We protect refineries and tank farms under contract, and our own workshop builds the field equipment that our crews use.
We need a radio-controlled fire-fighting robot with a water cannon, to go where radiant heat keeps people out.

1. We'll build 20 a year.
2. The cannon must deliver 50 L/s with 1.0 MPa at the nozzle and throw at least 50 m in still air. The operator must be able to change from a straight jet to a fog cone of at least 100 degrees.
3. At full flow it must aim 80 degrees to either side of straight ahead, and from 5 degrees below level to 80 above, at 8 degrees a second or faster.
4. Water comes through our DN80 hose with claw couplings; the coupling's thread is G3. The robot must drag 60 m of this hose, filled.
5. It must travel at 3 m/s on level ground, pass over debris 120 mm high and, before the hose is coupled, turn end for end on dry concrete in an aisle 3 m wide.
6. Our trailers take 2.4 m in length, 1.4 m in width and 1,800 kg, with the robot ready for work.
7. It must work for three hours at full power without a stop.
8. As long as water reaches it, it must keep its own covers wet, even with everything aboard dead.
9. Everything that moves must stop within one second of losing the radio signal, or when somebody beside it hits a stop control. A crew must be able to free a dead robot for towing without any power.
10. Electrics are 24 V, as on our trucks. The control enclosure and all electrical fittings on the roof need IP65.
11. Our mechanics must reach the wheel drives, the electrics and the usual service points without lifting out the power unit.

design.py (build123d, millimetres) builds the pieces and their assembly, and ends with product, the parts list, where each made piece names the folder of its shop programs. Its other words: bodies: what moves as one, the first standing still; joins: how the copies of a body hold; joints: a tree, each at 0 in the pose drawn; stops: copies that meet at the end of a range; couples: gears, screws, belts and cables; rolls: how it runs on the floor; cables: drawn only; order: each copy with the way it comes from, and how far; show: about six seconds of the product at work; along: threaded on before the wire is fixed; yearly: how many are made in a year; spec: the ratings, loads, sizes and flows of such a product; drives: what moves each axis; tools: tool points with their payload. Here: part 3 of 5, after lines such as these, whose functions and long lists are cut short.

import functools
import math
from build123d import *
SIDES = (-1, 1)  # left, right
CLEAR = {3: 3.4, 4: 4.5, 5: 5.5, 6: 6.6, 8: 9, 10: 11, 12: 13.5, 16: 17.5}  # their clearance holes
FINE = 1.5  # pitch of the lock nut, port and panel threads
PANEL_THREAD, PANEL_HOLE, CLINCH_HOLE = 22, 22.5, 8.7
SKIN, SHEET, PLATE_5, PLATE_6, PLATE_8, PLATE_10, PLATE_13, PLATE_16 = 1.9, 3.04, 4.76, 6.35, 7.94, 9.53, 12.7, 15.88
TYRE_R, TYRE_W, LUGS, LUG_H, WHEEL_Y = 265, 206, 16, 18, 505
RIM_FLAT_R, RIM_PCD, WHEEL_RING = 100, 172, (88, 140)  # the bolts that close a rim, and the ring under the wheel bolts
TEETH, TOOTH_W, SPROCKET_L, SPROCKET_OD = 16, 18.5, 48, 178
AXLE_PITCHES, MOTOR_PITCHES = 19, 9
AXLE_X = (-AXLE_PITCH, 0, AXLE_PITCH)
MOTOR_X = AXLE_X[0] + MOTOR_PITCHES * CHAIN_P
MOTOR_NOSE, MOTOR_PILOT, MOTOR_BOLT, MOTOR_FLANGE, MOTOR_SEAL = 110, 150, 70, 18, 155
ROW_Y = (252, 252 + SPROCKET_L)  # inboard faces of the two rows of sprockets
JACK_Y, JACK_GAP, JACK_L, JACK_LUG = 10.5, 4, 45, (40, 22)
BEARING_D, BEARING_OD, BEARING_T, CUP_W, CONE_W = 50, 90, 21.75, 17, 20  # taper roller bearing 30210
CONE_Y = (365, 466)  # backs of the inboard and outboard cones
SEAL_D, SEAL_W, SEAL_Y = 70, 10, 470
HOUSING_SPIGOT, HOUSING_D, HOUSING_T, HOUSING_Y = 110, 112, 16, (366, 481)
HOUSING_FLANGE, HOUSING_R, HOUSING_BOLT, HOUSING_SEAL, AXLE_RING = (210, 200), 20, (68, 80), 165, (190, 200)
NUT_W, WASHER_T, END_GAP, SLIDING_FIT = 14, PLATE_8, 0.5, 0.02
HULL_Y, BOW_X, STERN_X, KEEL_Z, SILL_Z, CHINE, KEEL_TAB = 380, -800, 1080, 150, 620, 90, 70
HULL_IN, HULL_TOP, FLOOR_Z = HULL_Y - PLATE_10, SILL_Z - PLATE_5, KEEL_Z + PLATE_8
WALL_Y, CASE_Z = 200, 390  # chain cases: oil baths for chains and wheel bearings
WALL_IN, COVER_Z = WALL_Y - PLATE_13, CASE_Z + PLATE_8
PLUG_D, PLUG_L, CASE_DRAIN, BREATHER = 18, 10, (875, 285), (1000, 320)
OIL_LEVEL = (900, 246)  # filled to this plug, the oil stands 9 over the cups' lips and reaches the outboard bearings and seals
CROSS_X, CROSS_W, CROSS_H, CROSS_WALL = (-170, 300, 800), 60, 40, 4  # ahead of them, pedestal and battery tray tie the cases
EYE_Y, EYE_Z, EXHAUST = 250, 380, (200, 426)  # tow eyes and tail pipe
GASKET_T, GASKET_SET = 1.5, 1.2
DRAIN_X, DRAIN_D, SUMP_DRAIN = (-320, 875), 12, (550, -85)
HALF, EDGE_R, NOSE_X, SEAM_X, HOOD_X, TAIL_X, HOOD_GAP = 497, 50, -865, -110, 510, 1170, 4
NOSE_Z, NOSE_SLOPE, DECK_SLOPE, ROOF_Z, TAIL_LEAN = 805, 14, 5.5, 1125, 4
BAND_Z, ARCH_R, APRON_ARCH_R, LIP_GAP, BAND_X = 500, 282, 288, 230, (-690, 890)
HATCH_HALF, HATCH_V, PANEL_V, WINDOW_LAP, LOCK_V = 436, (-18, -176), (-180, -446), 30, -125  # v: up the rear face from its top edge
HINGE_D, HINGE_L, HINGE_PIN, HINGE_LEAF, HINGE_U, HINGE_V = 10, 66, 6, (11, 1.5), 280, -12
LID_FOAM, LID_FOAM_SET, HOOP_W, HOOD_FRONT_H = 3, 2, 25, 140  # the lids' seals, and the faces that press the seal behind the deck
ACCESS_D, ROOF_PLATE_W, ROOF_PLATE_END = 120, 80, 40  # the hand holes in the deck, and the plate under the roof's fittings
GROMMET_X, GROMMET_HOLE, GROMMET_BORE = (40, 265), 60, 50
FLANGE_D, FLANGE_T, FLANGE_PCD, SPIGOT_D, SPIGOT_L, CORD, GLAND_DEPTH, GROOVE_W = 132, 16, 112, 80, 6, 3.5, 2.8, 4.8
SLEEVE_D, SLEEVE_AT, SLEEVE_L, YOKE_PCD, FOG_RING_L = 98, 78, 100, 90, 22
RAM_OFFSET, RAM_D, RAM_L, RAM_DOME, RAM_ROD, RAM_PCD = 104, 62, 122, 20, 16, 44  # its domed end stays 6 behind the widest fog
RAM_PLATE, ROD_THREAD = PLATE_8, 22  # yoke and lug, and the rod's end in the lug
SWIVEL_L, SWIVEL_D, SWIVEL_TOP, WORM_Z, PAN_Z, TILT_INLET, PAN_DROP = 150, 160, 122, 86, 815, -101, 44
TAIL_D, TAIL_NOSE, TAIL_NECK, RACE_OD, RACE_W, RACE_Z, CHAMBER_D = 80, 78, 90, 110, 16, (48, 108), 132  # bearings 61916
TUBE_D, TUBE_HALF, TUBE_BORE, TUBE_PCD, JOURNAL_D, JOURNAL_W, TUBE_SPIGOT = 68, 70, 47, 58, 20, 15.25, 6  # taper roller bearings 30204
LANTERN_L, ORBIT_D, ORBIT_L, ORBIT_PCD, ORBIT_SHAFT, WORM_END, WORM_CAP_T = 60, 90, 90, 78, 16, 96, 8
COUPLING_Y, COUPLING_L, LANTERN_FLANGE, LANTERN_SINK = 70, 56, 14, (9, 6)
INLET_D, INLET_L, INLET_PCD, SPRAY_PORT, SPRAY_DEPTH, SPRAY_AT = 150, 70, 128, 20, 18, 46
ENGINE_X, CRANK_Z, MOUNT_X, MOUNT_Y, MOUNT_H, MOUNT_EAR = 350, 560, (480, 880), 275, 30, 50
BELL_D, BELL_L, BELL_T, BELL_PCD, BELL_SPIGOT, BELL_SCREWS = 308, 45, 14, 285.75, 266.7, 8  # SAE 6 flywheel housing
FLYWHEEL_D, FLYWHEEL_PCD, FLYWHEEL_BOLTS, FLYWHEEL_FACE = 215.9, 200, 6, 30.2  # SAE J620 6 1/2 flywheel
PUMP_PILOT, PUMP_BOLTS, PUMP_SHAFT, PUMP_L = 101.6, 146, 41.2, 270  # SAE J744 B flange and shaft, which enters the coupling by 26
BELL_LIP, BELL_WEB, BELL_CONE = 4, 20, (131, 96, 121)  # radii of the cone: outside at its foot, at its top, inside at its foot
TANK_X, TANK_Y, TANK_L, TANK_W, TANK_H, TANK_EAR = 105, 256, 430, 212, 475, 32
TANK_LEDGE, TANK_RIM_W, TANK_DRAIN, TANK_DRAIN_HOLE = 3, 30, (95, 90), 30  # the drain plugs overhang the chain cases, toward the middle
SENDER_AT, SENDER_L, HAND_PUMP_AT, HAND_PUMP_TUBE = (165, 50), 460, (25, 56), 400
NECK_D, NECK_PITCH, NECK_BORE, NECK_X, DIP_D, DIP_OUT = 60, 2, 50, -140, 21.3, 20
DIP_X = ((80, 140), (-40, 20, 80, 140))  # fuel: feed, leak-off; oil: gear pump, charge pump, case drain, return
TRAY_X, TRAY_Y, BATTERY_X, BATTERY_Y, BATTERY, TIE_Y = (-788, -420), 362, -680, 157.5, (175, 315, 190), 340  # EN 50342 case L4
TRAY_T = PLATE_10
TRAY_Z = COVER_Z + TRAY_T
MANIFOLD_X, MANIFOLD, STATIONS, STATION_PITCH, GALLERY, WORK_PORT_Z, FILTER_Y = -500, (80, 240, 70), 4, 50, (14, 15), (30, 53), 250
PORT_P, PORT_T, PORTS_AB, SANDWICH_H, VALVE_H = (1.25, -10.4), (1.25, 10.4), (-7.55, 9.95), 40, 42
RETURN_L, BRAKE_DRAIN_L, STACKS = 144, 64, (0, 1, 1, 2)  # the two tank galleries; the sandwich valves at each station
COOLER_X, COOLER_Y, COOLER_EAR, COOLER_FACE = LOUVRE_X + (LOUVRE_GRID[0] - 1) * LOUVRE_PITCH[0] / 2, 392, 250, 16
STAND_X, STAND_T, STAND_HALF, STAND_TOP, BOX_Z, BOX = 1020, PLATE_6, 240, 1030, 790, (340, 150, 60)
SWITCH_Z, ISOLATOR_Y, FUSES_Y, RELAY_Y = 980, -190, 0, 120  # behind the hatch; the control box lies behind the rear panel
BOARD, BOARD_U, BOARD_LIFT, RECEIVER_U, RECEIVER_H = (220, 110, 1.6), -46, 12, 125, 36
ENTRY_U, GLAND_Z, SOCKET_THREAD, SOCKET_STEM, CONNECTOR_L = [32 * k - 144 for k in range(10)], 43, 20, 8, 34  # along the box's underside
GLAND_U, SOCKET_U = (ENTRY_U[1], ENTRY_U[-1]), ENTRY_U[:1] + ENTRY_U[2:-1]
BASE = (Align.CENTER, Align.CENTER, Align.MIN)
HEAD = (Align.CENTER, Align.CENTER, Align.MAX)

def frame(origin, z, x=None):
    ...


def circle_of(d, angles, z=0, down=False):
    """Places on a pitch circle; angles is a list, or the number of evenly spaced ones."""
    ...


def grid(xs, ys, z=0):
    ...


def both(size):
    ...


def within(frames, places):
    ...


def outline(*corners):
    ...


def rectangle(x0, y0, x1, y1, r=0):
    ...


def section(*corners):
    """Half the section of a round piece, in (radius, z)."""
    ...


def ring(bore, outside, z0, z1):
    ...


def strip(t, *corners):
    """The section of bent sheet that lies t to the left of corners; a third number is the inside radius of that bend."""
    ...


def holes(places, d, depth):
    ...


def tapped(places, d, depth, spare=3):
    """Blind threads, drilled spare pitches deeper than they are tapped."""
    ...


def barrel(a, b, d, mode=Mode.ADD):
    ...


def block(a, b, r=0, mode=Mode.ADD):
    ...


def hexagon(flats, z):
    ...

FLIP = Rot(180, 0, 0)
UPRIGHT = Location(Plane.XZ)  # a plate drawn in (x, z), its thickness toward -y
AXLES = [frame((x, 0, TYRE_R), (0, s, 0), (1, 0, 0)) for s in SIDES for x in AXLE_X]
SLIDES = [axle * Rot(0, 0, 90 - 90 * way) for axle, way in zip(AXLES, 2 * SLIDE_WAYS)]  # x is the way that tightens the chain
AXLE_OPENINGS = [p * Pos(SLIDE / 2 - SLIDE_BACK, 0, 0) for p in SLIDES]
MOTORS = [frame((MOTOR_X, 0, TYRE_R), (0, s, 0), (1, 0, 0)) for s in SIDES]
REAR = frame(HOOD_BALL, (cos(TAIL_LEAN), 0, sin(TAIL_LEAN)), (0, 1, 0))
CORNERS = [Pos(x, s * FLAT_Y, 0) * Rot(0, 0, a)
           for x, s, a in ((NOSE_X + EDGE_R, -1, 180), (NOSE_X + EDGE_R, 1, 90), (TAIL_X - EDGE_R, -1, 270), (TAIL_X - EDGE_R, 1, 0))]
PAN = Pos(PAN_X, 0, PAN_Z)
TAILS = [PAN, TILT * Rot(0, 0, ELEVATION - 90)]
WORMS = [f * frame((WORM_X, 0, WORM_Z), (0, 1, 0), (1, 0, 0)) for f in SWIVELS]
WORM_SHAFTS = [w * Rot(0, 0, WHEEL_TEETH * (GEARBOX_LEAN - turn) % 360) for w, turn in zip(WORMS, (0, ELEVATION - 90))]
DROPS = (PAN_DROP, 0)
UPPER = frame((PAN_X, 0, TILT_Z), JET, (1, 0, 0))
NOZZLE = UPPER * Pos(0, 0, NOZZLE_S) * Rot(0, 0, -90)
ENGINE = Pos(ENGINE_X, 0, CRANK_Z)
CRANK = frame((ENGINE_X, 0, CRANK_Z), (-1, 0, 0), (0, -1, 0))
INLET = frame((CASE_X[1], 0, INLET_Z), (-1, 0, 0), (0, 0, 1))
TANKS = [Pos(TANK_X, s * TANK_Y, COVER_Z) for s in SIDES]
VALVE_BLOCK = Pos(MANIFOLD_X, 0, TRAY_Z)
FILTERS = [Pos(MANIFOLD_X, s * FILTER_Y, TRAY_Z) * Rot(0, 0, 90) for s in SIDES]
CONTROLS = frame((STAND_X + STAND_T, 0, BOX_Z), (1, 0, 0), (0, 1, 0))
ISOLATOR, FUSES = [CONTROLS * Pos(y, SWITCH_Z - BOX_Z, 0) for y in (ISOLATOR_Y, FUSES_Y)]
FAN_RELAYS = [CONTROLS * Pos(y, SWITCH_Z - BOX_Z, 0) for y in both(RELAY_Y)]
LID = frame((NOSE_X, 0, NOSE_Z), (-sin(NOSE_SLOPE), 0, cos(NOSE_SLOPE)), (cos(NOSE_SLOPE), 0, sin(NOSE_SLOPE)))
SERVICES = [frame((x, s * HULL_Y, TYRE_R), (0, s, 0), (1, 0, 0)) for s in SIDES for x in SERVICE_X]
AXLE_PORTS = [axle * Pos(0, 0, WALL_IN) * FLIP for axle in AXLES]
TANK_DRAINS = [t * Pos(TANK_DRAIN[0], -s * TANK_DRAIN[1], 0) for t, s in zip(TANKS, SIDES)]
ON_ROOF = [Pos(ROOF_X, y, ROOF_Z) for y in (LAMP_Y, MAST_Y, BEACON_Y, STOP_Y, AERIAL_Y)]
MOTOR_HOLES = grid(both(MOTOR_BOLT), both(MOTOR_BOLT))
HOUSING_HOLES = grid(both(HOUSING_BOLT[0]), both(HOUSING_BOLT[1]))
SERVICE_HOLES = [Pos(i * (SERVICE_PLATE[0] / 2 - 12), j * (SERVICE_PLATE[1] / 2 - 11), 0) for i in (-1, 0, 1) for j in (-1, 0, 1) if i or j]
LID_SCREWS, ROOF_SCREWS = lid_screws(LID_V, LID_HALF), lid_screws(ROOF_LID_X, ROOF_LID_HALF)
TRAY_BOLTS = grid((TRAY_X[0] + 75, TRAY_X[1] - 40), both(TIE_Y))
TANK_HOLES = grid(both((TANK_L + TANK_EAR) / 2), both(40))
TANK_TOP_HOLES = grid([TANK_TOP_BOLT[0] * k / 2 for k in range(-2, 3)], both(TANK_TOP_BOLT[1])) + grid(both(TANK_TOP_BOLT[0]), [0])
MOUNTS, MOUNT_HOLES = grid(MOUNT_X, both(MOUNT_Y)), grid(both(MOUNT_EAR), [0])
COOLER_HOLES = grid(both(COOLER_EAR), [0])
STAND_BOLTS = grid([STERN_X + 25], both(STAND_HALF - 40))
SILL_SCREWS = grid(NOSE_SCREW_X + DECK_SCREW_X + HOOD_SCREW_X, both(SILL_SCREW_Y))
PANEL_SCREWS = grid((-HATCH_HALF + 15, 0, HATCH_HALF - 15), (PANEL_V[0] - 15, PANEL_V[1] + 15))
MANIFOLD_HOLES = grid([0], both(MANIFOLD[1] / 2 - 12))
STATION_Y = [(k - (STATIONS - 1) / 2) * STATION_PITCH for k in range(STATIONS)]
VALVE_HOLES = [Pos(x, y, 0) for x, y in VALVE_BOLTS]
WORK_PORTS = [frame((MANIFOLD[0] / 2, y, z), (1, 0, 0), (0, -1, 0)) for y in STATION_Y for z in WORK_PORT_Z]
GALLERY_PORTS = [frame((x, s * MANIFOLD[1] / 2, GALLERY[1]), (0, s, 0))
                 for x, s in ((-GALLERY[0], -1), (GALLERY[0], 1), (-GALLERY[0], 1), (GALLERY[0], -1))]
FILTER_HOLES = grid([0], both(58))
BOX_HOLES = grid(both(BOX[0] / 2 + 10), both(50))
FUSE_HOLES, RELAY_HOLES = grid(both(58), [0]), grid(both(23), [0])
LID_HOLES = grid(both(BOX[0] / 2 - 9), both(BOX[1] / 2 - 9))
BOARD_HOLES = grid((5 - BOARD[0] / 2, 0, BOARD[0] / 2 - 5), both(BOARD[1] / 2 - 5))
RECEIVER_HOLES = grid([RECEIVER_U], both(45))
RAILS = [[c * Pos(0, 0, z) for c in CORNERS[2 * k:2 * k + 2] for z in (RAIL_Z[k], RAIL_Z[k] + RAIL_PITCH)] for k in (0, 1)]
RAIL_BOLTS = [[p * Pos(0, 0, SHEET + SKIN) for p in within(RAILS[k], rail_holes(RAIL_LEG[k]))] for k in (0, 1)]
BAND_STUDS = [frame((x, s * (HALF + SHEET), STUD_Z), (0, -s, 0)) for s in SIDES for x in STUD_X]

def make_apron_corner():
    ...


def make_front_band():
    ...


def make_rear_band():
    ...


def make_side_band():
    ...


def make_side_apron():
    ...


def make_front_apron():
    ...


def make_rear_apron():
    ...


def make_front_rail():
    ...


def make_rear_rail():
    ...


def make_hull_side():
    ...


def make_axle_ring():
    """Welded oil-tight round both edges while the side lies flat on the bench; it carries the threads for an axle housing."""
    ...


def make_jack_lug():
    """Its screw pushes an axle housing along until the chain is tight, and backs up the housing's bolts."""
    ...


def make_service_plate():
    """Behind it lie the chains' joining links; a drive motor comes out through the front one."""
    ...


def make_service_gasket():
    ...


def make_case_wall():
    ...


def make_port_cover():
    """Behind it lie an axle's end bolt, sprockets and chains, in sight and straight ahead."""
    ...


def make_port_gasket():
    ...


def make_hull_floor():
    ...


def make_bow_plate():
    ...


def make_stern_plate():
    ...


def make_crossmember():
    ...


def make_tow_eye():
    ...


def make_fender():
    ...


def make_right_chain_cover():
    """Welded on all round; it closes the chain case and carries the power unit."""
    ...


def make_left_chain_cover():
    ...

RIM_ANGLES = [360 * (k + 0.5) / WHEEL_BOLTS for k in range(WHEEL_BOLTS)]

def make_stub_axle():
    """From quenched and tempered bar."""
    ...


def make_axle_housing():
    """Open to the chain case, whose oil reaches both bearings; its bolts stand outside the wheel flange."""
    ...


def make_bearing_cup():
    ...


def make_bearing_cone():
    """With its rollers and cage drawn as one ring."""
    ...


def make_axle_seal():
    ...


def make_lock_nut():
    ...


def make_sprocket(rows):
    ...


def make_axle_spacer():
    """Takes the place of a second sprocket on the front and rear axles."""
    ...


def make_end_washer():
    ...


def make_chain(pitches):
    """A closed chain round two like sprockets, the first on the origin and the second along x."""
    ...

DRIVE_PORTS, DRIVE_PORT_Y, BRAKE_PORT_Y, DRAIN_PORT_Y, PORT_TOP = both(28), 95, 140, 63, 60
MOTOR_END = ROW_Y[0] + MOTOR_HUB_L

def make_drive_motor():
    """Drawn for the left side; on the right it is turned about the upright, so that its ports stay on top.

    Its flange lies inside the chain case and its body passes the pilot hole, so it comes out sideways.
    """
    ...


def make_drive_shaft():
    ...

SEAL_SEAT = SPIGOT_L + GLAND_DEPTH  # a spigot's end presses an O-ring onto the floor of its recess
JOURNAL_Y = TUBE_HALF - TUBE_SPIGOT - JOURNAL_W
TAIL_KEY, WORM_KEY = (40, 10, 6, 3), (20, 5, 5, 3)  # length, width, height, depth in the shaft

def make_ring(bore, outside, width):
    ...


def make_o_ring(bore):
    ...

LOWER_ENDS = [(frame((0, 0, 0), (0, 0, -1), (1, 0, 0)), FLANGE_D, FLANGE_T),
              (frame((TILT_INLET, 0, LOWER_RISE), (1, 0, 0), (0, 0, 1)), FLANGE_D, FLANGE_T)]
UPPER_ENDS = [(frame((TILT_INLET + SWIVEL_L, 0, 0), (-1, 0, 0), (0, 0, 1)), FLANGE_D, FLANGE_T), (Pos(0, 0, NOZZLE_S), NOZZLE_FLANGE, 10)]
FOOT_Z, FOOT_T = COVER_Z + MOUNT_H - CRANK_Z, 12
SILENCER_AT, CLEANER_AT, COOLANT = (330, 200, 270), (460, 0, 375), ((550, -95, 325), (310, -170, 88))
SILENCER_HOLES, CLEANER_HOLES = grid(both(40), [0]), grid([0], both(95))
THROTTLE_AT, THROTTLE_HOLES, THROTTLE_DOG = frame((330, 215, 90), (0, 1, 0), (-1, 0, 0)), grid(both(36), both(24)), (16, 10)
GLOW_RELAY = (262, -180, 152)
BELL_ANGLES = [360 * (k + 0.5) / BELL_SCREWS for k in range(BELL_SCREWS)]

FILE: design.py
def make_engine():
    with BuildPart() as engine:
        barrel((0, 0, 0), (70, 0, 0), BELL_D)  # flywheel housing
        block((70, -150, -90), (580, 150, 200), 25)
        block((110, -115, -165), (550, 115, -90), 30)  # sump
        block((85, -115, 200), (565, 115, 300), 15)  # head
        block((100, -75, 300), (550, 75, 355), 30)  # rocker cover
        block((CLEANER_AT[0] - 25, -110, 355), (CLEANER_AT[0] + 25, 110, CLEANER_AT[2]), 6)
        barrel((70, -190, 20), (290, -190, 20), 90)  # starter
        barrel((90, -195, 85), (220, -195, 85), 50)
        barrel((410, -185, 170), (560, -185, 170), 120)  # alternator
        block((200, 150, 30), (420, 215, 150), 10)  # injection pump with its governor and stop solenoid
        holes([THROTTLE_AT], *THROTTLE_DOG)  # the governor's speed shaft lies at its floor
        barrel((480, 182, -20), (480, 182, 80), 70)  # fuel filter
        block((GLOW_RELAY[0] - 22, GLOW_RELAY[1], GLOW_RELAY[2] - 22), (GLOW_RELAY[0] + 22, -140, GLOW_RELAY[2] + 22), 4)
        barrel((130, -140, 255), (540, -140, 255), 70)  # intake manifold
        barrel((130, 135, 235), (530, 135, 235), 60)  # exhaust manifold
        block((SILENCER_AT[0] - 55, 115, 240), (SILENCER_AT[0] + 55, 235, SILENCER_AT[2]), 10)
        for y, z, d in ((0, 0, 150), (0, 190, 110), (-185, 170, 70)):
            barrel((555, y, z), (585, y, z), 30)
            barrel((585, y, z), (605, y, z), d)
        barrel((*COOLANT[0][:2], 290), COOLANT[0], 30)
        barrel((COOLANT[1][0], -140, COOLANT[1][2]), COOLANT[1], 30)
        for k in range(4):
            barrel((160 + 110 * k, 95, 300), (160 + 110 * k, 95, 335), 20)  # injectors
        for p in MOUNTS:
            x, s = p.position.X - ENGINE_X, math.copysign(1, p.position.Y)
            block((x - 35, min(s * 100, s * (MOUNT_Y + 28)), FOOT_Z), (x + 35, max(s * 100, s * (MOUNT_Y + 28)), FOOT_Z + FOOT_T), 8)
            extrude(Plane.YZ.offset(x) * outline((s * 100, FOOT_Z), (s * (MOUNT_Y - 30), FOOT_Z), (s * 150, -50), (s * 100, -50)), 10, both=True)
        barrel((405, -95, 300), (405, -95, 340), 36)  # oil filler
        sump = Vector(*SUMP_DRAIN, -165) - Vector(ENGINE_X, 0, 0)
        barrel(sump, sump - Vector(0, 0, 10), 22)  # drain plug
        barrel((0, 0, 0), (FLYWHEEL_FACE + 10, 0, 0), BELL_SPIGOT, Mode.SUBTRACT)
        barrel((FLYWHEEL_FACE, 0, 0), (FLYWHEEL_FACE + 10, 0, 0), 250)  # flywheel
        holes(within([Pos(-ENGINE_X, 0, FOOT_Z + FOOT_T)], MOUNTS), CLEAR[10], FOOT_T)
        for places, d, depth in ENGINE_THREADS:
            holes(places, d, depth)
    return engine.part


ENGINE_THREADS = [(within([ENGINE.inverse() * CRANK], circle_of(BELL_PCD, BELL_ANGLES)), 10, 20),
                  (within([ENGINE.inverse() * CRANK], circle_of(FLYWHEEL_PCD, FLYWHEEL_BOLTS, -FLYWHEEL_FACE)), 8, 20),
                  (within([Pos(SILENCER_AT)], SILENCER_HOLES) + within([Pos(CLEANER_AT)], CLEANER_HOLES), 8, 16),
                  (within([THROTTLE_AT], THROTTLE_HOLES), 6, 14)]


def make_throttle_actuator():
    """Turns the governor's speed shaft in step with its current; without current its spring brings the engine to idle."""
    with BuildPart() as actuator:
        block((-44, -32, 0), (44, 32, 6), 8)
        revolve(section((0, -THROTTLE_DOG[1]), (THROTTLE_DOG[0] / 2 - 0.05, -THROTTLE_DOG[1]), (THROTTLE_DOG[0] / 2 - 0.05, 0), (29, 0),
                        (29, 40, 4), (0, 40)), Axis.Z)
        barrel((0, 20, 22), (0, 44, 22), 16)  # plug
        holes(within([Pos(0, 0, 6)], THROTTLE_HOLES), CLEAR[6], 6)
    return actuator.part


def make_engine_mount():
    with BuildPart() as mount:
        block((-MOUNT_EAR - 12, -32, 0), (MOUNT_EAR + 12, 32, 3), 20)
        revolve(section((0, 3), (30, 3), (28, MOUNT_H - 8), (20, MOUNT_H - 6), (20, MOUNT_H), (5, MOUNT_H), (5, MOUNT_H - 16), (0, MOUNT_H - 16)),
                Axis.Z)
        holes(within([Pos(0, 0, 3)], MOUNT_HOLES), CLEAR[8], 3)
    return mount.part


def make_silencer():
    with BuildPart() as silencer:
        block((-55, -25, 0), (55, 25, 10), 10)
        barrel((0, 0, 10), (0, 0, 60), 44)
        revolve(Pos(130, 0, 115) * Rot(0, 90, 0) * section((0, -150), (62, -150, 15), (62, 150, 15), (0, 150)), Axis((0, 0, 115), (1, 0, 0)))
        barrel((250, 0, 20), (250, 0, 70), 44)
        holes(within([Pos(0, 0, 10)], SILENCER_HOLES), CLEAR[8], 10)
    return silencer.part


def make_air_cleaner():
    with BuildPart() as cleaner:
        block((-25, -110, 0), (25, 110, 6), 6)
        block((-20, -40, 6), (20, 40, 30))
        revolve(Pos(0, 0, 82) * Rot(0, 90, 0) * section((0, -130), (66, -130, 12), (66, 90), (71, 90), (71, 130, 12), (0, 130)),
                Axis((0, 0, 82), (1, 0, 0)))
        barrel((-90, 0, 82), (-90, -140, 82), 40)
        barrel((-90, -140, 106), (-90, -140, 50), 46)
        holes(within([Pos(0, 0, 6)], CLEANER_HOLES), CLEAR[8], 6)
    return cleaner.part


def make_flywheel_coupling():
    with BuildPart() as coupling:
        revolve(section((11.1, 0), (FLYWHEEL_D / 2, 0), (FLYWHEEL_D / 2, 10), (62, 10), (62, 32, 6), (30, 32), (30, 60), (11.1, 60)), Axis.Z)
        holes(circle_of(FLYWHEEL_PCD, FLYWHEEL_BOLTS, 10), CLEAR[8], 10)
    return coupling.part


def make_bell_housing():
    spigot, pilot = BELL_SPIGOT / 2 - 0.05, PUMP_PILOT / 2 + 0.02
    with BuildPart() as bell:
        revolve(section((BELL_CONE[2], -BELL_LIP), (spigot, -BELL_LIP, -0.5), (spigot, 0), (BELL_D / 2, 0, -1), (BELL_D / 2, BELL_T, -1),
                        (BELL_CONE[0], BELL_T), (BELL_CONE[1], BELL_L), (pilot, BELL_L, -1),
                        (pilot, BELL_L - BELL_WEB), (BELL_CONE[1], BELL_L - BELL_WEB, 6), (BELL_CONE[2] - 0.4, 6, 6)), Axis.Z)
        holes(circle_of(BELL_PCD, BELL_ANGLES, BELL_T), CLEAR[10], BELL_T)
        holes(circle_of(PUMP_BOLTS, 2, BELL_L), 12, BELL_WEB)
    return bell.part


PUMP_PORT_Y, PUMP_PORT_Z, PUMP_SECTIONS, GEAR_PUMP_BOLTS, GEAR_PORT = DRIVE_PORT_Y, (-50, 10), (70, 170), 106.4, 26
CASE_PORT_Y, CASE_PORTS, LEAK_PORT = 100, (165, 105), (40, -85, 220)  # charge pump inlet and case drain; inlets for the motors' leak oil


def make_drive_pump():
    """Tandem pump; z points forward from its flange, y up."""
    with BuildPart() as pump:
        revolve(section((0, -PUMP_SHAFT), (11.1, -PUMP_SHAFT), (11.1, -9), (PUMP_PILOT / 2, -9), (PUMP_PILOT / 2, 0), (0, 0)), Axis.Z)
        extrude(outline((-100, 0, 16), (0, -76, 50), (100, 0, 16), (0, 76, 50)), 16)
        barrel((0, 0, 16), (0, 0, PUMP_SECTIONS[0]), 110)
        for z in PUMP_SECTIONS:
            block((-68, -72, z), (68, 72, z + 100), 18)
            block((-35, 72, z + 20), (35, 110, z + 85), 4)  # proportional control
            barrel((-75, 95, z + 52), (75, 95, z + 52), 36)
        for s in SIDES:
            for y in PUMP_PORT_Z:
                barrel((s * 60, y, 215), (s * (PUMP_PORT_Y + 14), y, 215), 32)
                barrel((s * PUMP_PORT_Y, y, 215), (s * PUMP_PORT_Y, y, 250), 27)
            barrel((s * LEAK_PORT[0], -60, LEAK_PORT[2]), (s * LEAK_PORT[0], *LEAK_PORT[1:]), 16)
            barrel((s * 24, 60, PUMP_SECTIONS[1] + 2), (s * 24, 134, PUMP_SECTIONS[1] + 2), 14)  # each loop's bypass valve, with a tommy bar
            barrel((s * 24, 126, PUMP_SECTIONS[1] - 18), (s * 24, 126, PUMP_SECTIONS[1] + 22), 6)
        for z in CASE_PORTS:
            barrel((-45, 0, z), (-CASE_PORT_Y - 14, 0, z), 30)
            barrel((-CASE_PORT_Y, 0, z), (-CASE_PORT_Y, 40, z), 24)
        holes(circle_of(PUMP_BOLTS, 2, 16), CLEAR[12], 16)
        holes(circle_of(GEAR_PUMP_BOLTS, (90, 270), PUMP_L), 10, 20)
    return pump.part


def make_gear_pump():
    with BuildPart() as pump:
        extrude(outline((0, -74, 12), (56, 0, 36), (0, 74, 12), (-56, 0, 36)), 12)
        block((-42, -38, 12), (42, 38, 80), 20)
        for x in both(GEAR_PORT):
            barrel((x, 0, 55), (x, 62, 55), 24)
        holes(circle_of(GEAR_PUMP_BOLTS, (90, 270), 12), CLEAR[10], 12)
    return pump.part


def make_cooler(cap):
    """Core, header tanks, feet and electric fan, whose ring guard has gaps of 8; the louvres lie toward -y."""
    guard = frame((0, 78, 215), (0, 1, 0))
    with BuildPart() as cooler:
        block((-COOLER_EAR - 18, -COOLER_FACE, 0), (COOLER_EAR + 18, 20, 6), 4)
        for z0, z1, y in ((6, 50, 45), (50, 380, 38), (380, 425, 45)):
            block((-230, -COOLER_FACE, z0), (230, y, z1), 5)
        if cap:
            barrel((0, 20, 425), (0, 20, 447), 46)
        barrel((0, 38, 215), (0, 78, 215), 320)
        barrel((0, 48, 215), (0, 78, 215), 308, Mode.SUBTRACT)
        barrel((0, 48, 215), (0, 100, 215), 100)
        with Locations(frame((0, 63, 215), (0, 1, 0))):
            with PolarLocations(98, 7):
                Box(104, 50, 3, rotation=(25, 0, 0))
        with BuildSketch(guard):
            for r in range(160, 60, -11):
                Circle(r)
                Circle(r - 3, mode=Mode.SUBTRACT)
            with PolarLocations(102, 6):
                Rectangle(112, 4)
        extrude(amount=3)
        for x, z in ((-190, 28), (190, 402)):
            barrel((x, 45, z), (x, 65, z), 30)
        holes(within([Pos(0, 0, 6)], COOLER_HOLES), CLEAR[8], 6)
    return cooler.part


TANK_TOP = PLATE_8 + TANK_H + PLATE_8 + GASKET_SET  # the top's underside
TANK_TOP_FACES = [t * Pos(0, 0, TANK_TOP + PLATE_5) for t in TANKS]
SENDERS = [Pos(SENDER_AT[0], -s * SENDER_AT[1], 0) for s in SIDES]


def make_tank_floor():
    """Drawn for the left tank; under the right one it lies the other way up."""
    with BuildPart() as floor:
        block((-TANK_L / 2 - TANK_EAR, -TANK_W / 2 - 4, 0), (TANK_L / 2 + TANK_EAR, TANK_W / 2 + 4, PLATE_8), 8)
        holes(within([Pos(0, 0, PLATE_8)], TANK_HOLES), CLEAR[8], PLATE_8)
        holes([Pos(*TANK_DRAIN, PLATE_8)], PLUG_D, PLATE_8)
    return floor.part


def make_tank_wall():
    """A side and an end; two of them close the tank."""
    with BuildPart() as wall:
        extrude(strip(SHEET, (-TANK_L / 2 + SHEET, -TANK_W / 2), (TANK_L / 2, -TANK_W / 2, 4), (TANK_L / 2, TANK_W / 2)), TANK_H)
    return wall.part


def tank_top_blank(t, hole, rim=False):
    w, l = TANK_L / 2 + TANK_LEDGE, TANK_W / 2 + TANK_LEDGE
    block((-w, -l, 0), (w, l, t), 6)
    holes(within([Pos(0, 0, t)], TANK_TOP_HOLES), hole, t)
    if rim:
        block((TANK_RIM_W - w, TANK_RIM_W - l, 0), (w - TANK_RIM_W, l - TANK_RIM_W, t), 10, Mode.SUBTRACT)


def make_tank_rim():
    with BuildPart() as rim:
        tank_top_blank(PLATE_8, 8, rim=True)
    return rim.part


def make_tank_gasket():
    with BuildPart() as gasket:
        tank_top_blank(GASKET_T, CLEAR[8], rim=True)
    return gasket.part


def make_tank_top(dips, fittings):
    """It is the cleaning cover too, and lifts out with pipes, strainers and sender."""
    with BuildPart() as top:
        tank_top_blank(PLATE_5, CLEAR[8])
        holes([Pos(NECK_X, 0, PLATE_5)], NECK_BORE, PLATE_5)
        holes(grid(dips, [0], PLATE_5), DIP_D + 0.2, PLATE_5)
        holes(within([Pos(0, 0, PLATE_5)], fittings), PANEL_HOLE, PLATE_5)
    return top.part


def make_fuel_tank_top():
    return make_tank_top(DIP_X[0], SENDERS[:1])


def make_oil_tank_top():
    return make_tank_top(DIP_X[1], [SENDERS[1], Pos(*HAND_PUMP_AT)])


NECK_L, NECK_THREAD_L, DIP_L = 36, 16, TANK_H


def make_filler_neck():
    with BuildPart() as neck:
        r, run_out = NECK_D / 2, NECK_L - NECK_THREAD_L
        revolve(section((NECK_BORE / 2, 0), (r, 0), (r, run_out - 4), (r - 1.5, run_out - 4), (r - 1.5, run_out), (r, run_out), (r, NECK_L, -1.2),
                        (NECK_BORE / 2, NECK_L)), Axis.Z)
    return neck.part


def make_dip_pipe():
    with BuildPart() as pipe:
        revolve(ring(DIP_D - 4, DIP_D, -DIP_L, 0), Axis.Z)
    return pipe.part


def make_strainer():
    """Its clip grips a dip pipe, which ends at the origin; the gauze in its windows isn't drawn"""
    r = DIP_D / 2
    with BuildPart() as strainer:
        revolve(section((0, -18), (23, -18), (23, 64), (14, 64), (14, 76), (r, 76), (r, 62), (21.5, 62), (21.5, -16), (0, -16)), Axis.Z)
        with Locations((0, 0, 23)):
            with PolarLocations(22, 6):
                Box(8, 16, 70, mode=Mode.SUBTRACT)
    return strainer.part


SENDER_OUTLET, HAND_PUMP_PORTS = (26, 0, 14), ((-38, 0, 14), (-38, 0, 34))  # the hand pump's: the brakes' drain, and its pilot


def make_level_sender():
    with BuildPart() as sender:
        add(make_panel_part((17, 0), (17, 26, 3), (0, 26)))
        barrel((0, 0, -STEM_L), (0, 0, -SENDER_L), 16)
        barrel((0, 0, SENDER_OUTLET[2]), SENDER_OUTLET, 12)
    return sender.part


def make_hand_pump():
    """The brakes drain through it to the tank. Its small knob, pushed in, shuts that way; strokes of the palm knob then free the brakes.

    The gear pump's pressure pushes the small knob out again as soon as the engine runs.
    """
    with BuildPart() as pump:
        add(make_panel_part((6, 0), (6, 80), (23, 80, 3), (23, 96, 10), (0, 96)))
        block((-24, -22, 0), (52, 22, 48), 4)
        barrel((0, 0, -STEM_L), (0, 0, -HAND_PUMP_TUBE), 12)
        barrel((39, 0, 48), (39, 0, 58), 8)
        barrel((39, 0, 58), (39, 0, 66), 20)
        for port in HAND_PUMP_PORTS:
            barrel((0, *port[1:]), port, 14)
    return pump.part


def make_filler_cap():
    with BuildPart() as cap:
        revolve(section((0, 0), (NECK_D / 2, 0), (NECK_D / 2, -NECK_THREAD_L), (36, -NECK_THREAD_L), (36, 10, 5), (0, 10)), Axis.Z)
    return cap.part


FILTER_PORT = (62, -16, 70)  # the inlet; the oil leaves by the level port below it


def make_oil_filter():
    with BuildPart() as oil:
        block((-22, -70, 0), (22, 70, 8), 8)
        barrel((0, 0, 8), (0, 0, 60), 84)
        revolve(section((0, 60), (46, 60), (46, 220, 15), (0, 220)), Axis.Z)
        barrel((20, *GALLERY), (58, *GALLERY), 20)
        barrel((20, FILTER_PORT[1], 36), (FILTER_PORT[0] + 13, FILTER_PORT[1], 36), 24)
        barrel((*FILTER_PORT[:2], 36), FILTER_PORT, 20)
        holes(within([Pos(0, 0, 8)], FILTER_HOLES), CLEAR[8], 8)
    return oil.part


PORT_THREAD, GALLERY_THREAD, GALLERY_D, PORT_D, PORT_DEPTH, PORT_OVER, VALVE_THREAD = 12, 14, 12.5, 6, (12, 13), 4, 11
# P and T are drilled on a slant, each down to its own gallery: mouth and end
FEEDS = [(Vector(x, y + v, MANIFOLD[2]), Vector(s * GALLERY[0], y + v, GALLERY[1])) for y in STATION_Y for s, (x, v) in zip(SIDES, (PORT_P, PORT_T))]


def make_manifold():
    """The pressure gallery runs its length. The brake valve has a tank gallery of its own, walled off from the return of the other three.

    Each valve station has its two work ports, A under B.
    """
    w, l, h = MANIFOLD
    with BuildPart() as manifold:
        Box(w, l, h, align=BASE)
        for port, depth in zip(GALLERY_PORTS, (l, RETURN_L, l, BRAKE_DRAIN_L)):
            holes([port], GALLERY_D, depth)
        holes(GALLERY_PORTS, GALLERY_THREAD, PORT_DEPTH[1])
        for mouth, end in FEEDS:
            barrel(mouth + (mouth - end).normalized() * PORT_D, end, PORT_D, Mode.SUBTRACT)
        for k, (x, z) in enumerate(zip(PORTS_AB, WORK_PORT_Z)):
            holes(grid([x], STATION_Y, h), PORT_D, h - z + PORT_OVER)
            holes(WORK_PORTS[k::2], PORT_D, w / 2 - x + PORT_OVER)
        holes(WORK_PORTS, PORT_THREAD - FINE, PORT_DEPTH[0] + 4)
        holes(WORK_PORTS, PORT_THREAD, PORT_DEPTH[0])
        tapped(within(grid([0], STATION_Y, h), VALVE_HOLES), 5, VALVE_THREAD)
        holes(within([Pos(0, 0, h)], MANIFOLD_HOLES), CLEAR[8], h)
    return manifold.part


def make_solenoid_valve(sides):
    with BuildPart() as valve:
        block((-32, -23, 0), (32, 23, VALVE_H), 3)
        for s in sides:
            barrel((0, 0, 22), (s * 83, 0, 22), 20)
            barrel((s * 34, 0, 22), (s * 74, 0, 22), 38)
        block((-14, -11, VALVE_H), (14, 11, VALVE_H + 22), 3)  # plug
        holes(within([Pos(0, 0, VALVE_H)], VALVE_HOLES), CLEAR[5], VALVE_H)
    return valve.part


def make_sandwich_valve(adjuster):
    """Lies between the manifold and a solenoid valve; a locked screw on its end sets it."""
    with BuildPart() as valve:
        block((-36, -23, 0), (36, 23, SANDWICH_H), 3)
        barrel((36, 0, SANDWICH_H / 2), (36 + adjuster, 0, SANDWICH_H / 2), 24)
        barrel((36, 0, SANDWICH_H / 2), (48 + adjuster, 0, SANDWICH_H / 2), 10)
        holes(within([Pos(0, 0, SANDWICH_H)], VALVE_HOLES), CLEAR[5], SANDWICH_H)
    return valve.part


TEE_Z, TEE_L, TEE_BRANCH = 22, 38, 18


def make_brake_tee():
    with BuildPart() as tee:
        add(make_fitting(PORT_THREAD, 0))
        barrel((0, 0, 7), (0, 0, TEE_L), PORT_THREAD)
        barrel((0, 0, TEE_Z), (TEE_BRANCH, 0, TEE_Z), PORT_THREAD - 1)
        barrel((0, 0, -9), (0, 0, TEE_L), PORT_D, Mode.SUBTRACT)
        barrel((0, 0, TEE_Z), (TEE_BRANCH, 0, TEE_Z), PORT_D - 1, Mode.SUBTRACT)
    return tee.part


def make_fitting(thread, bore):
    """Straight hose fitting; without a bore, a plug."""
    with BuildPart() as fitting:
        extrude(hexagon(thread + 5, 0), 7)
        barrel((0, 0, -9), (0, 0, 18 if bore else 7), thread)
        if bore:
            barrel((0, 0, -9), (0, 0, 18), bore, Mode.SUBTRACT)
    return fitting.part


# --- electrics and fittings

def make_battery_tray():
    with BuildPart() as tray:
        block((TRAY_X[0], -TRAY_Y, 0), (TRAY_X[1], TRAY_Y, TRAY_T), 10)
        holes(within([Pos(0, 0, TRAY_T)], TRAY_BOLTS), CLEAR[8], TRAY_T)
        on_tray = within([VALVE_BLOCK], MANIFOLD_HOLES) + within(FILTERS, FILTER_HOLES) + grid([BATTERY_X], both(TIE_Y), TRAY_Z)
        holes(within([Pos(0, 0, -COVER_Z)], on_tray), 8, TRAY_T)
    return tray.part


def make_battery_frame():
    w, l = BATTERY[0] / 2 + 0.3, BATTERY_Y + BATTERY[1] / 2 + 0.3  # the standard gives a case's largest sizes
    with BuildPart() as rim:
        block((-w - 10, -l - 10, 0), (w + 10, l + 10, PLATE_10), 8)
        block((-w, -l, 0), (w, l, PLATE_10), 3, Mode.SUBTRACT)
    return rim.part


POLE_X, POLE_Y = 55, 115


def make_battery():
    w, l, h = BATTERY
    with BuildPart() as battery:
        block((-w / 2 + 3, -l / 2 + 3, 0), (w / 2 - 3, l / 2 - 3, h - 22), 6)
        for z0, z1 in ((0, 10.5), (h - 22, h)):  # hold-down ledge and lid
            block((-w / 2, -l / 2, z0), (w / 2, l / 2, z1), 6)
        for y in both(POLE_Y):
            barrel((POLE_X, y, h), (POLE_X, y, h + 20), 24)
    return battery.part


def make_main_fuse():
    """Pole clamp, fuse and cover in one; it stands on the plus pole."""
    with BuildPart() as fuse:
        block((-17, -20, 4), (17, 40, 34), 5)
        holes([Pos(0, 0, 20)], 24, 20)
    return fuse.part


def make_battery_clamp():
    with BuildPart() as clamp:
        block((-18, -TIE_Y - 16, 0), (18, TIE_Y + 16, PLATE_6), 5)
        holes(grid([0], both(TIE_Y), PLATE_6), CLEAR[8], PLATE_6)
    return clamp.part


LOOM_Z = 672  # where the looms pass through the stand
STAND_SCREWS = within([CONTROLS], BOX_HOLES) + within([FUSES], FUSE_HOLES) + within(FAN_RELAYS, RELAY_HOLES)


def make_control_stand():
    with BuildPart() as stand:
        extrude(Plane.XZ * strip(STAND_T, (STAND_X, STAND_TOP), (STAND_X, SILL_Z, 8), (STERN_X + 45, SILL_Z)), STAND_HALF, both=True)
        holes(within([Pos(0, 0, SILL_Z + STAND_T)], STAND_BOLTS), CLEAR[8], STAND_T)
        holes(STAND_SCREWS, 6, STAND_T)
        holes([ISOLATOR], PANEL_HOLE, STAND_T)
        for half, z0, z1 in ((160, LOOM_Z - 22, LOOM_Z + 22), (142, SWITCH_Z - 95, SWITCH_Z - 45)):  # windows, their edges lined with trim
            extrude(Plane.YZ.offset(STAND_X) * rectangle(-half, z0, half, z1, 12), STAND_T, mode=Mode.SUBTRACT)
    return stand.part


BOX_WALL = 5
GLANDS, SOCKETS = [[frame((u, -BOX[1] / 2, GLAND_Z), (0, -1, 0)) for u in us] for us in (GLAND_U, SOCKET_U)]
BOARD_AT = Pos(BOARD_U, 0, BOARD_LIFT)
BOX_THREADS = [(within([Pos(0, 0, BOX[2])], LID_HOLES), 5, 14),
               (within([BOARD_AT], BOARD_HOLES) + within([Pos(0, 0, BOARD_LIFT)], RECEIVER_HOLES), 3, 9),
               (GLANDS, 16, BOX_WALL), (SOCKETS, SOCKET_THREAD, BOX_WALL)]


def make_control_box():
    w, l, h = BOX[0] / 2, BOX[1] / 2, BOX[2]
    with BuildPart() as box:
        block((-w, -l, 0), (w, l, h), 8)
        block((-w - 20, -62, 0), (w + 20, 62, 4), 6)
        block((BOX_WALL - w, BOX_WALL - l, 3), (w - BOX_WALL, l - BOX_WALL, h), 3, Mode.SUBTRACT)
        with Locations(*LID_HOLES):
            Cylinder(7, h, align=BASE)
        with Locations(*BOX_THREADS[1][0]):
            Cylinder(3.5, BOARD_LIFT - 1, align=HEAD)
        holes(within([Pos(0, 0, 4)], BOX_HOLES), CLEAR[6], 4)
        for places, d, depth in BOX_THREADS:
            holes(places, d, depth)
    return box.part


def make_fuse_box():
    with BuildPart() as box:
        block((-68, -22, 0), (68, 22, 4), 6)
        block((-48, -30, 0), (48, 30, 42), 6)
        holes(within([Pos(0, 0, 4)], FUSE_HOLES), CLEAR[6], 4)
    return box.part


def make_fan_relay():
    with BuildPart() as relay:
        block((-30, -9, 0), (30, 9, 4), 6)
        block((-15, -15, 0), (15, 15, 42), 3)
        holes(within([Pos(0, 0, 4)], RELAY_HOLES), CLEAR[6], 4)
    return relay.part


def make_control_box_lid():
    with BuildPart() as lid:
        block((-BOX[0] / 2, -BOX[1] / 2, 0), (BOX[0] / 2, BOX[1] / 2, 5), 8)
        holes(within([Pos(0, 0, 5)], LID_HOLES), CLEAR[5], 5)
    return lid.part


def make_control_board():
    with BuildPart() as board:
        block((-BOARD[0] / 2, -BOARD[1] / 2, 0), (BOARD[0] / 2, BOARD[1] / 2, BOARD[2]))
        holes(within([Pos(0, 0, BOARD[2])], BOARD_HOLES), 3.2, BOARD[2])
    return board.part


def make_receiver():
    with BuildPart() as receiver:
        block((-25, -50, 0), (25, 50, BOARD[2]), 3)
        block((-22, -38, BOARD[2]), (22, 38, RECEIVER_H), 2)
        holes(grid([0], both(45), BOARD[2]), CLEAR[3], BOARD[2])
    return receiver.part


def make_gland():
    with BuildPart() as gland:
        extrude(hexagon(19, 0), 3.5)
        revolve(section((0, -8), (8, -8), (8, 0), (7.6, 3.5), (7.6, 5.5), (10.6, 5.5), (10.6, 25, -3), (0, 25)), Axis.Z)
        barrel((0, 0, -8), (0, 0, 25), 10.2, Mode.SUBTRACT)
    return gland.part


def make_loom_socket():
    """Its key, which differs from socket to socket, lets only its own plug in."""
    r = SOCKET_THREAD / 2
    with BuildPart() as socket:
        extrude(hexagon(24, 0), 4)
        revolve(section((0, -SOCKET_STEM), (r, -SOCKET_STEM), (r, 16), (r - 2, 16), (r - 2, 6), (0, 6)), Axis.Z)
        block((r - 3.5, -1, 6), (r - 1.5, 1, 16))
    return socket.part


def make_loom_plug():
    r = SOCKET_THREAD / 2
    with BuildPart() as plug:
        revolve(section((0, 6), (r - 2.1, 6), (r - 2.1, 16), (r + 0.1, 16), (r + 0.1, 6), (r + 3, 6), (r + 3, 22, -1), (9, 22), (8, CONNECTOR_L),
                        (0, CONNECTOR_L)), Axis.Z)
        block((r - 3.6, -1.1, 6), (r - 1.5, 1.1, 16), mode=Mode.SUBTRACT)
    return plug.part


STEM_L = 24


def make_panel_part(*above):
    """A fitting on an M22 stem through a 22.5 mm hole."""
    with BuildPart() as part:
        revolve(section((0, -STEM_L), (PANEL_THREAD / 2, -STEM_L), (PANEL_THREAD / 2, 0), *above), Axis.Z)
    return part.part


def make_beacon():
    return make_panel_part((36, 0), (36, 14), (32, 16), (32, 38), (39, 42), (37, 124, 12), (0, 124))


def make_lamp_foot():
    return make_panel_part((31, 0), (29, 40, 4), (20, 40), (20, 34), (0, 34))


def make_lamp_dome():
    with BuildPart() as dome:
        revolve(section((0, 34), (20, 34), (20, 40), (24, 40), (21, 76, 16), (0, 76)), Axis.Z)
    return dome.part


def make_stop_button():
    return make_panel_part((20, 0), (20, 22), (14, 24), (14, 34), (30, 38), (30, 66, 22), (0, 66))


def make_aerial():
    return make_panel_part((17, 0), (13, 22, 8), (0, 22))


def make_isolator():
    return make_panel_part((28, 0), (28, 30, 4), (10, 30), (10, 42), (22, 42), (22, 54, 4), (0, 54))


def make_panel_nut():
    with BuildPart() as nut:
        extrude(hexagon(28, -5), 5)
        holes([Pos()], PANEL_THREAD, 5)
    return nut.part


def make_lock_body():
    with BuildPart() as body:
        revolve(section((7.05, -12), (PANEL_THREAD / 2, -12), (PANEL_THREAD / 2, 0), (15, 0), (15, 5, -2), (7.05, 5)), Axis.Z)
    return body.part


def make_lock_cam():
    with BuildPart() as cam:
        revolve(section((0, -15), (7, -15), (7, 5.1), (10, 5.1), (10, 22, 3), (0, 22)), Axis.Z)
        extrude(Plane.YZ * strip(2.5, (10, -12.1), (-17, -12.1, 1), (-19, -2 * SKIN - 0.1, 1), (-36, -2 * SKIN - 0.1)), 9, both=True)
        block((-1, -5, 16), (1, 5, 22), mode=Mode.SUBTRACT)
    return cam.part


def make_hinge_pin():
    """The fixed leaf with its two knuckles and the pin, which lies along z; y points out of the rear face."""
    r, (reach, t) = HINGE_D / 2, HINGE_LEAF
    with BuildPart() as half:
        Cylinder(HINGE_PIN / 2, HINGE_L)
        for z0, z1 in ((-HINGE_L / 2, -HINGE_L / 4), (HINGE_L / 4, HINGE_L / 2)):
            barrel((0, 0, z0), (0, 0, z1), HINGE_D - 0.4)
            block((0, -r, z0), (reach, t - r, z1))
        block((r + 0.5, -r, -HINGE_L / 4), (reach, t - r, HINGE_L / 4))
    return half.part


def make_hinge_socket():
    """The hatch's leaf; its knuckle grips the pin."""
    r, (reach, t), z = HINGE_D / 2, HINGE_LEAF, HINGE_L / 4 - 0.2
    with BuildPart() as half:
        Cylinder(r - 0.2, 2 * z)
        block((-reach - 1, SKIN - r, -z), (0, SKIN + t - r, z))
        Cylinder(HINGE_PIN / 2, 2 * z, mode=Mode.SUBTRACT)
    return half.part


def make_grommet(lines):
    """Its membrane is pierced for each hose and lead, and hugs them as they slide."""
    r, hole = GROMMET_BORE / 2, GROMMET_HOLE / 2
    with BuildPart() as grommet:
        revolve(section((0, 4), (hole + 3, 4, 2), (hole + 3, 0), (hole, 0), (hole, -SKIN), (hole + 3, -SKIN), (hole, -SKIN - 4),
                        (r, -SKIN - 4, 1.5), (r, 2), (0, 2)), Axis.Z)
        for x, y, d in lines:
            holes([Rot(0, DECK_SLOPE, 0) * Pos(x, y, 8)], d, 10)
    return grommet.part


def make_access_plug():
    hole = ACCESS_D / 2
    with BuildPart() as plug:
        revolve(section((0, 2), (hole + 5, 2, 1.5), (hole + 5, 0), (hole, 0), (hole, -SKIN), (hole + 2, -SKIN), (hole - 1, -SKIN - 4),
                        (hole - 4, -SKIN - 4), (hole - 4, -1), (0, -1)), Axis.Z)
    return plug.part


# --- standard fasteners

FLATS = {5: 8, 6: 10, 8: 13, 10: 16, 12: 18, 16: 24}
BOLT_HEAD = {6: 4, 8: 5.3, 10: 6.4, 12: 7.5, 16: 10}
NUT_HEIGHT = {5: 4.7, 6: 5.2, 8: 6.8, 10: 8.4}
CAP_HEAD = {3: (5.5, 2.5), 4: (7, 3), 5: (8.5, 4), 6: (10, 5), 8: (13, 6), 10: (16, 8)}  # diameter, key


@functools.cache
def make_bolt(d, length):
    with BuildPart() as bolt:
        extrude(hexagon(FLATS[d], 0), BOLT_HEAD[d])
        Cylinder(d / 2, length, align=HEAD)
    return bolt.part


@functools.cache
def make_cap_screw(d, length):
    head, key = CAP_HEAD[d]
    with BuildPart() as screw:
        revolve(section((0, -length), (d / 2, -length), (d / 2, 0), (head / 2, 0), (head / 2, d, -d / 10), (0, d)), Axis.Z)
        extrude(hexagon(key, d), -0.55 * d, mode=Mode.SUBTRACT)
    return screw.part


def make_button_screw():
    with BuildPart() as screw:
        revolve(section((0, -10), (3, -10), (3, 0), (5.25, 0), (5.25, 3.3, 2.8), (0, 3.3)), Axis.Z)
        extrude(hexagon(4, 3.3), -2, mode=Mode.SUBTRACT)
    return screw.part


@functools.cache
def make_nut(d, thin=False):
    with BuildPart() as nut:
        extrude(hexagon(FLATS[d], 0), d / 2 if thin else NUT_HEIGHT[d])
        Cylinder(d / 2, NUT_HEIGHT[d], align=BASE, mode=Mode.SUBTRACT)
    return nut.part


@functools.cache
def make_insert_nut(d):
    """With a nylon ring that locks it."""
    with BuildPart() as nut:
        add(make_nut(d))
        revolve(ring(d, 1.4 * d, NUT_HEIGHT[d], NUT_HEIGHT[d] + 0.3 * d), Axis.Z)
    return nut.part


def make_clinch_nut():
    with BuildPart() as nut:
        revolve(section((3, -0.9), (CLINCH_HOLE / 2, -0.9), (CLINCH_HOLE / 2, 0), (5.5, 0), (5.5, 4), (3, 4)), Axis.Z)
    return nut.part


def make_rod(d, length, align):
    with BuildPart() as rod:
        Cylinder(d / 2, length, align=align)
    return rod.part


# --- assembly

def put(piece, places):
    return [place * piece for place in places]


def up(places, z):
    return [p * Pos(0, 0, z) for p in places]


def flipped(places, z=0):
    return [p * Pos(0, 0, z) * FLIP for p in places]


def sideways(y, thickness):
    """A plate drawn in (x, z) on each side, its outer face y from the middle."""
    return [Pos(0, thickness - y, 0) * UPRIGHT, Pos(0, y, 0) * UPRIGHT]


def chain_place(x, side, row):
    return Pos(x, side * (ROW_Y[row] + TOOTH_W / 2), TYRE_R) * UPRIGHT

# on each side: the motor drives the front and the middle axle, and the middle one the rear
SPROCKETS = [AXLES[3 * k + axle] * Pos(0, 0, ROW_Y[row]) for k in (0, 1) for axle, row in ((0, 0), (1, 1), (1, 0), (2, 0))]
SPACERS = [AXLES[3 * k + axle] * Pos(0, 0, ROW_Y[1]) for k in (0, 1) for axle in (0, 2)]
SHAFT_ENDS = flipped(AXLES, ROW_Y[0]) + up(MOTORS, MOTOR_END)
HOUSING_SEATS = within(AXLE_OPENINGS, up(HOUSING_HOLES, HULL_Y + HOUSING_T))
JACKS = [p * frame((-HOUSING_FLANGE[0] / 2, 0, HULL_Y + JACK_Y), (-1, 0, 0), (0, -1, 0)) for p in SLIDES]
OIL_PLUGS = ([frame((CASE_DRAIN[0], s * CASE_DRAIN[1], KEEL_Z), (0, 0, -1)) for s in SIDES]
             + [frame((OIL_LEVEL[0], s * HULL_Y, OIL_LEVEL[1]), (0, s, 0)) for s in SIDES] + flipped(TANK_DRAINS))
RIM_SEATS = within(AXLES, circle_of(RIM_PCD, RIM_ANGLES, WHEEL_Y))
FLYWHEEL = CRANK * Pos(0, 0, -FLYWHEEL_FACE)
INLET_ENDS = [f * Pos(0, 0, -drop) for f, drop in zip(TAILS, DROPS)]
RACES = [place for k in (0, 1) for place in (INLET_ENDS[k] * Pos(0, 0, RACE_Z[0]), TAILS[k] * Pos(0, 0, RACE_Z[1]))]
DRIVE_MOTORS = [MOTORS[0], MOTORS[1] * Rot(0, 0, 180)]
PUMP = CRANK * Pos(0, 0, BELL_L)
LOWER = PAN * Pos(0, 0, SWIVEL_L)
YOKE = NOZZLE * Pos(0, 0, SLEEVE_AT - RAM_PLATE)
RAM = NOZZLE * Pos(RAM_OFFSET, 0, SLEEVE_AT)
HATCH = REAR * Pos(0, 0, EDGE_R)
LOCK = HATCH * Pos(0, LOCK_V, SKIN)
HINGES = [HATCH * frame((s * HINGE_U, HINGE_V, HINGE_D / 2), (1, 0, 0), (0, 1, 0)) for s in SIDES]
SPRAY_VALVE = INLET * frame((INLET_D / 2, 0, SPRAY_AT), (1, 0, 0), (0, 0, 1))
BATTERIES = grid([BATTERY_X], both(BATTERY_Y), TRAY_Z)
CLAMP_Z = TRAY_Z + BATTERY[2]
VALVES = [VALVE_BLOCK * Pos(0, y, MANIFOLD[2] + k * SANDWICH_H) for y, k in zip(STATION_Y, STACKS)]  # brakes, tilt, sleeve, pan
THROTTLE = ENGINE * THROTTLE_AT
HAND_PUMP = TANK_TOP_FACES[1] * Pos(*HAND_PUMP_AT)
LEVEL_SENDERS = [top * place for top, place in zip(TANK_TOP_FACES, SENDERS)]
DIP_TOPS = [top * Pos(x, 0, DIP_OUT) for top, xs in zip(TANK_TOP_FACES, DIP_X) for x in xs]
SUCTIONS = (0, 2, 3)  # the dip pipes that engine, gear pump and charge pump draw from
FITTING_BOLTS = within([ENGINE * Pos(SILENCER_AT)], up(SILENCER_HOLES, 10)) + within([ENGINE * Pos(CLEANER_AT)], up(CLEANER_HOLES, 6))
WORM_BEARINGS = within(WORMS, [Pos(0, 0, -JOURNAL_Y - JOURNAL_W), Pos(0, 0, JOURNAL_Y + JOURNAL_W) * FLIP])
WORM_KEYS = within(WORM_SHAFTS, [frame((ORBIT_SHAFT / 2 - WORM_KEY[3], 0, z), (1, 0, 0), (0, 0, 1))
                                 for z in ((COUPLING_Y + WORM_END) / 2, TUBE_HALF + LANTERN_L - 18)])
SKIN_SCREWS = within([HATCH], PANEL_SCREWS) + within([LID], LID_SCREWS) + up(ROOF_SCREWS, ROOF_Z)
CLINCH_NUTS = up(SILL_SCREWS, SILL_Z + SKIN) + flipped(SKIN_SCREWS, -SKIN)
PANEL_SEATS = up(SKIN_SCREWS[:len(PANEL_SCREWS)], SKIN) + up(SKIN_SCREWS[len(PANEL_SCREWS):], LID_FOAM_SET + SKIN)
MAIN_FUSE = BATTERIES[0] * Pos(POLE_X, -POLE_Y, BATTERY[2])
PANEL_NUT_SEATS = up(ON_ROOF, -SKIN - PLATE_5) + up([LOCK], -SKIN) + up([ISOLATOR], -STAND_T) + up([*LEVEL_SENDERS, HAND_PUMP], -PLATE_5)
TIE_L, VALVE_STUD_L = 220, 140
FLANGE_SEALS = (up(INLET_ENDS, SEAL_SEAT - GLAND_DEPTH / 2) + up(TAILS, SWIVEL_L - SEAL_SEAT + GLAND_DEPTH / 2)
                + up([NOZZLE], SEAL_SEAT - GLAND_DEPTH / 2))
BEND_FACES = [LOWER * LOWER_ENDS[0][0], LOWER * LOWER_ENDS[1][0], UPPER * UPPER_ENDS[0][0]]

if __name__ == "__main__":
    assembly = Compound(children=[
        Pos(0, 0, KEEL_Z) * make_hull_floor(),  # Hull floor-1
        *put(make_hull_side(), sideways(HULL_Y, PLATE_10)),  # Hull side
        *put(make_axle_ring(), up(AXLE_OPENINGS, HULL_IN - PLATE_16)),  # Axle ring
        *put(make_jack_lug(), up(JACKS, JACK_GAP)),  # Jack lug
        *put(make_case_wall(), sideways(WALL_Y, PLATE_13)),  # Case wall
        *put(make_crossmember(), grid(CROSS_X, [0], FLOOR_Z + CROSS_H / 2)),  # Crossmember
        Pos(BOW_X, 0, 0) * Rot(0, 0, 180) * make_bow_plate(),  # Bow plate-1
        Pos(STERN_X, 0, 0) * make_stern_plate(),  # Stern plate-1
        *put(make_tow_eye(), [frame((x, y, EYE_Z), (0, 1, 0), (x, 0, 0)) for x in (BOW_X, STERN_X) for y in both(EYE_Y)]),  # Tow eye
        Pos(0, 0, SILL_Z) * make_fender(),  # Fender-1
        Pos() * make_front_apron(),  # Front apron-1
        Pos() * make_rear_apron(),  # Rear apron-1
        *put(make_side_apron(), [Rot(0, 0, a) * Pos(x, 0, 0) for a in (180, 0) for x in AXLE_X[:2]]),  # Side apron
        *put(make_apron_corner(), [c * Pos(0, 0, BAND_Z) * Rot(0, 0, 90) * FLIP for c in CORNERS[2:]]),  # Apron corner
        Pos() * make_front_band(),  # Front band-1
        Pos() * make_rear_band(),  # Rear band-1
        *put(make_side_band(), sideways(HALF + SHEET, SHEET)),  # Side band
        *put(make_rod(6, 15, BASE), BAND_STUDS),  # Band stud
        *put(make_nut(6), up(BAND_STUDS, SHEET + SKIN)),  # Band nut
        *put(make_front_rail(), RAILS[0]),  # Front rail
        *put(make_rear_rail(), RAILS[1]),  # Rear rail
        *put(make_bolt(8, 16), RAIL_BOLTS[0] + RAIL_BOLTS[1]),  # Rail bolt

        *put(make_axle_housing(), AXLES),  # Axle housing
        *put(make_o_ring(HOUSING_SEAL), up(AXLES, HULL_Y + GLAND_DEPTH / 2)),  # Housing O-ring
        *put(make_ring(17, 30, 3), HOUSING_SEATS),  # Housing washer
        *put(make_bolt(16, 45), up(HOUSING_SEATS, 3)),  # Housing bolt
        *put(make_bolt(10, JACK_L), up(JACKS, JACK_L)),  # Jack screw
        *put(make_nut(10, thin=True), up(JACKS, JACK_GAP + PLATE_13)),  # Jack nut
        *put(make_bearing_cup(), up(AXLES, CONE_Y[1] - BEARING_T) + flipped(AXLES, CONE_Y[0] + BEARING_T)),  # Bearing cup
        *put(make_bearing_cone(), up(AXLES, CONE_Y[1] - BEARING_T) + flipped(AXLES, CONE_Y[0] + BEARING_T)),  # Bearing cone
        *put(make_axle_seal(), flipped(AXLES, SEAL_Y + SEAL_W)),  # Axle seal
        *put(make_stub_axle(), AXLES),  # Stub axle
        *put(make_lock_nut(), up(AXLES, CONE_Y[0] - NUT_W)),  # Lock nut
        *put(make_sprocket(1), SPROCKETS),  # Sprocket
        *put(make_sprocket(2), up(MOTORS, ROW_Y[0])),  # Motor sprocket
        *put(make_axle_spacer(), SPACERS),  # Axle spacer
        *put(make_end_washer(), SHAFT_ENDS),  # End washer
        *put(make_bolt(16, 35), up(SHAFT_ENDS, WASHER_T)),  # End bolt
        *put(make_drive_motor(), DRIVE_MOTORS),  # Drive motor
        *put(make_drive_shaft(), MOTORS),  # Drive motor shaft
        *put(make_o_ring(MOTOR_SEAL), up(MOTORS, WALL_Y + GLAND_DEPTH / 2)),  # Motor O-ring
        *put(make_bolt(12, 30), up(within(MOTORS, MOTOR_HOLES), WALL_Y + MOTOR_FLANGE)),  # Motor bolt
        *put(make_chain(MOTOR_PITCHES), [chain_place(AXLE_X[0], s, 0) for s in SIDES]),  # Motor chain
        *put(make_chain(AXLE_PITCHES - MOTOR_PITCHES), [chain_place(MOTOR_X, s, 1) for s in SIDES]),  # Middle chain
        *put(make_chain(AXLE_PITCHES), [chain_place(AXLE_X[1], s, 0) for s in SIDES]),  # Axle chain
        *put(make_service_gasket(), SERVICES),  # Service gasket
        *put(make_service_plate(), up(SERVICES, GASKET_SET)),  # Service plate
        *put(make_bolt(8, 16), within(SERVICES, up(SERVICE_HOLES, GASKET_SET + PLATE_6))),  # Service bolt
        Pos(0, 0, COVER_Z) * make_left_chain_cover(),  # Left chain cover-1
        Pos(0, 0, COVER_Z) * make_right_chain_cover(),  # Right chain cover-1
        *put(make_port_gasket(), AXLE_PORTS),  # Port gasket
        *put(make_port_cover(), up(AXLE_PORTS, GASKET_SET)),  # Port cover
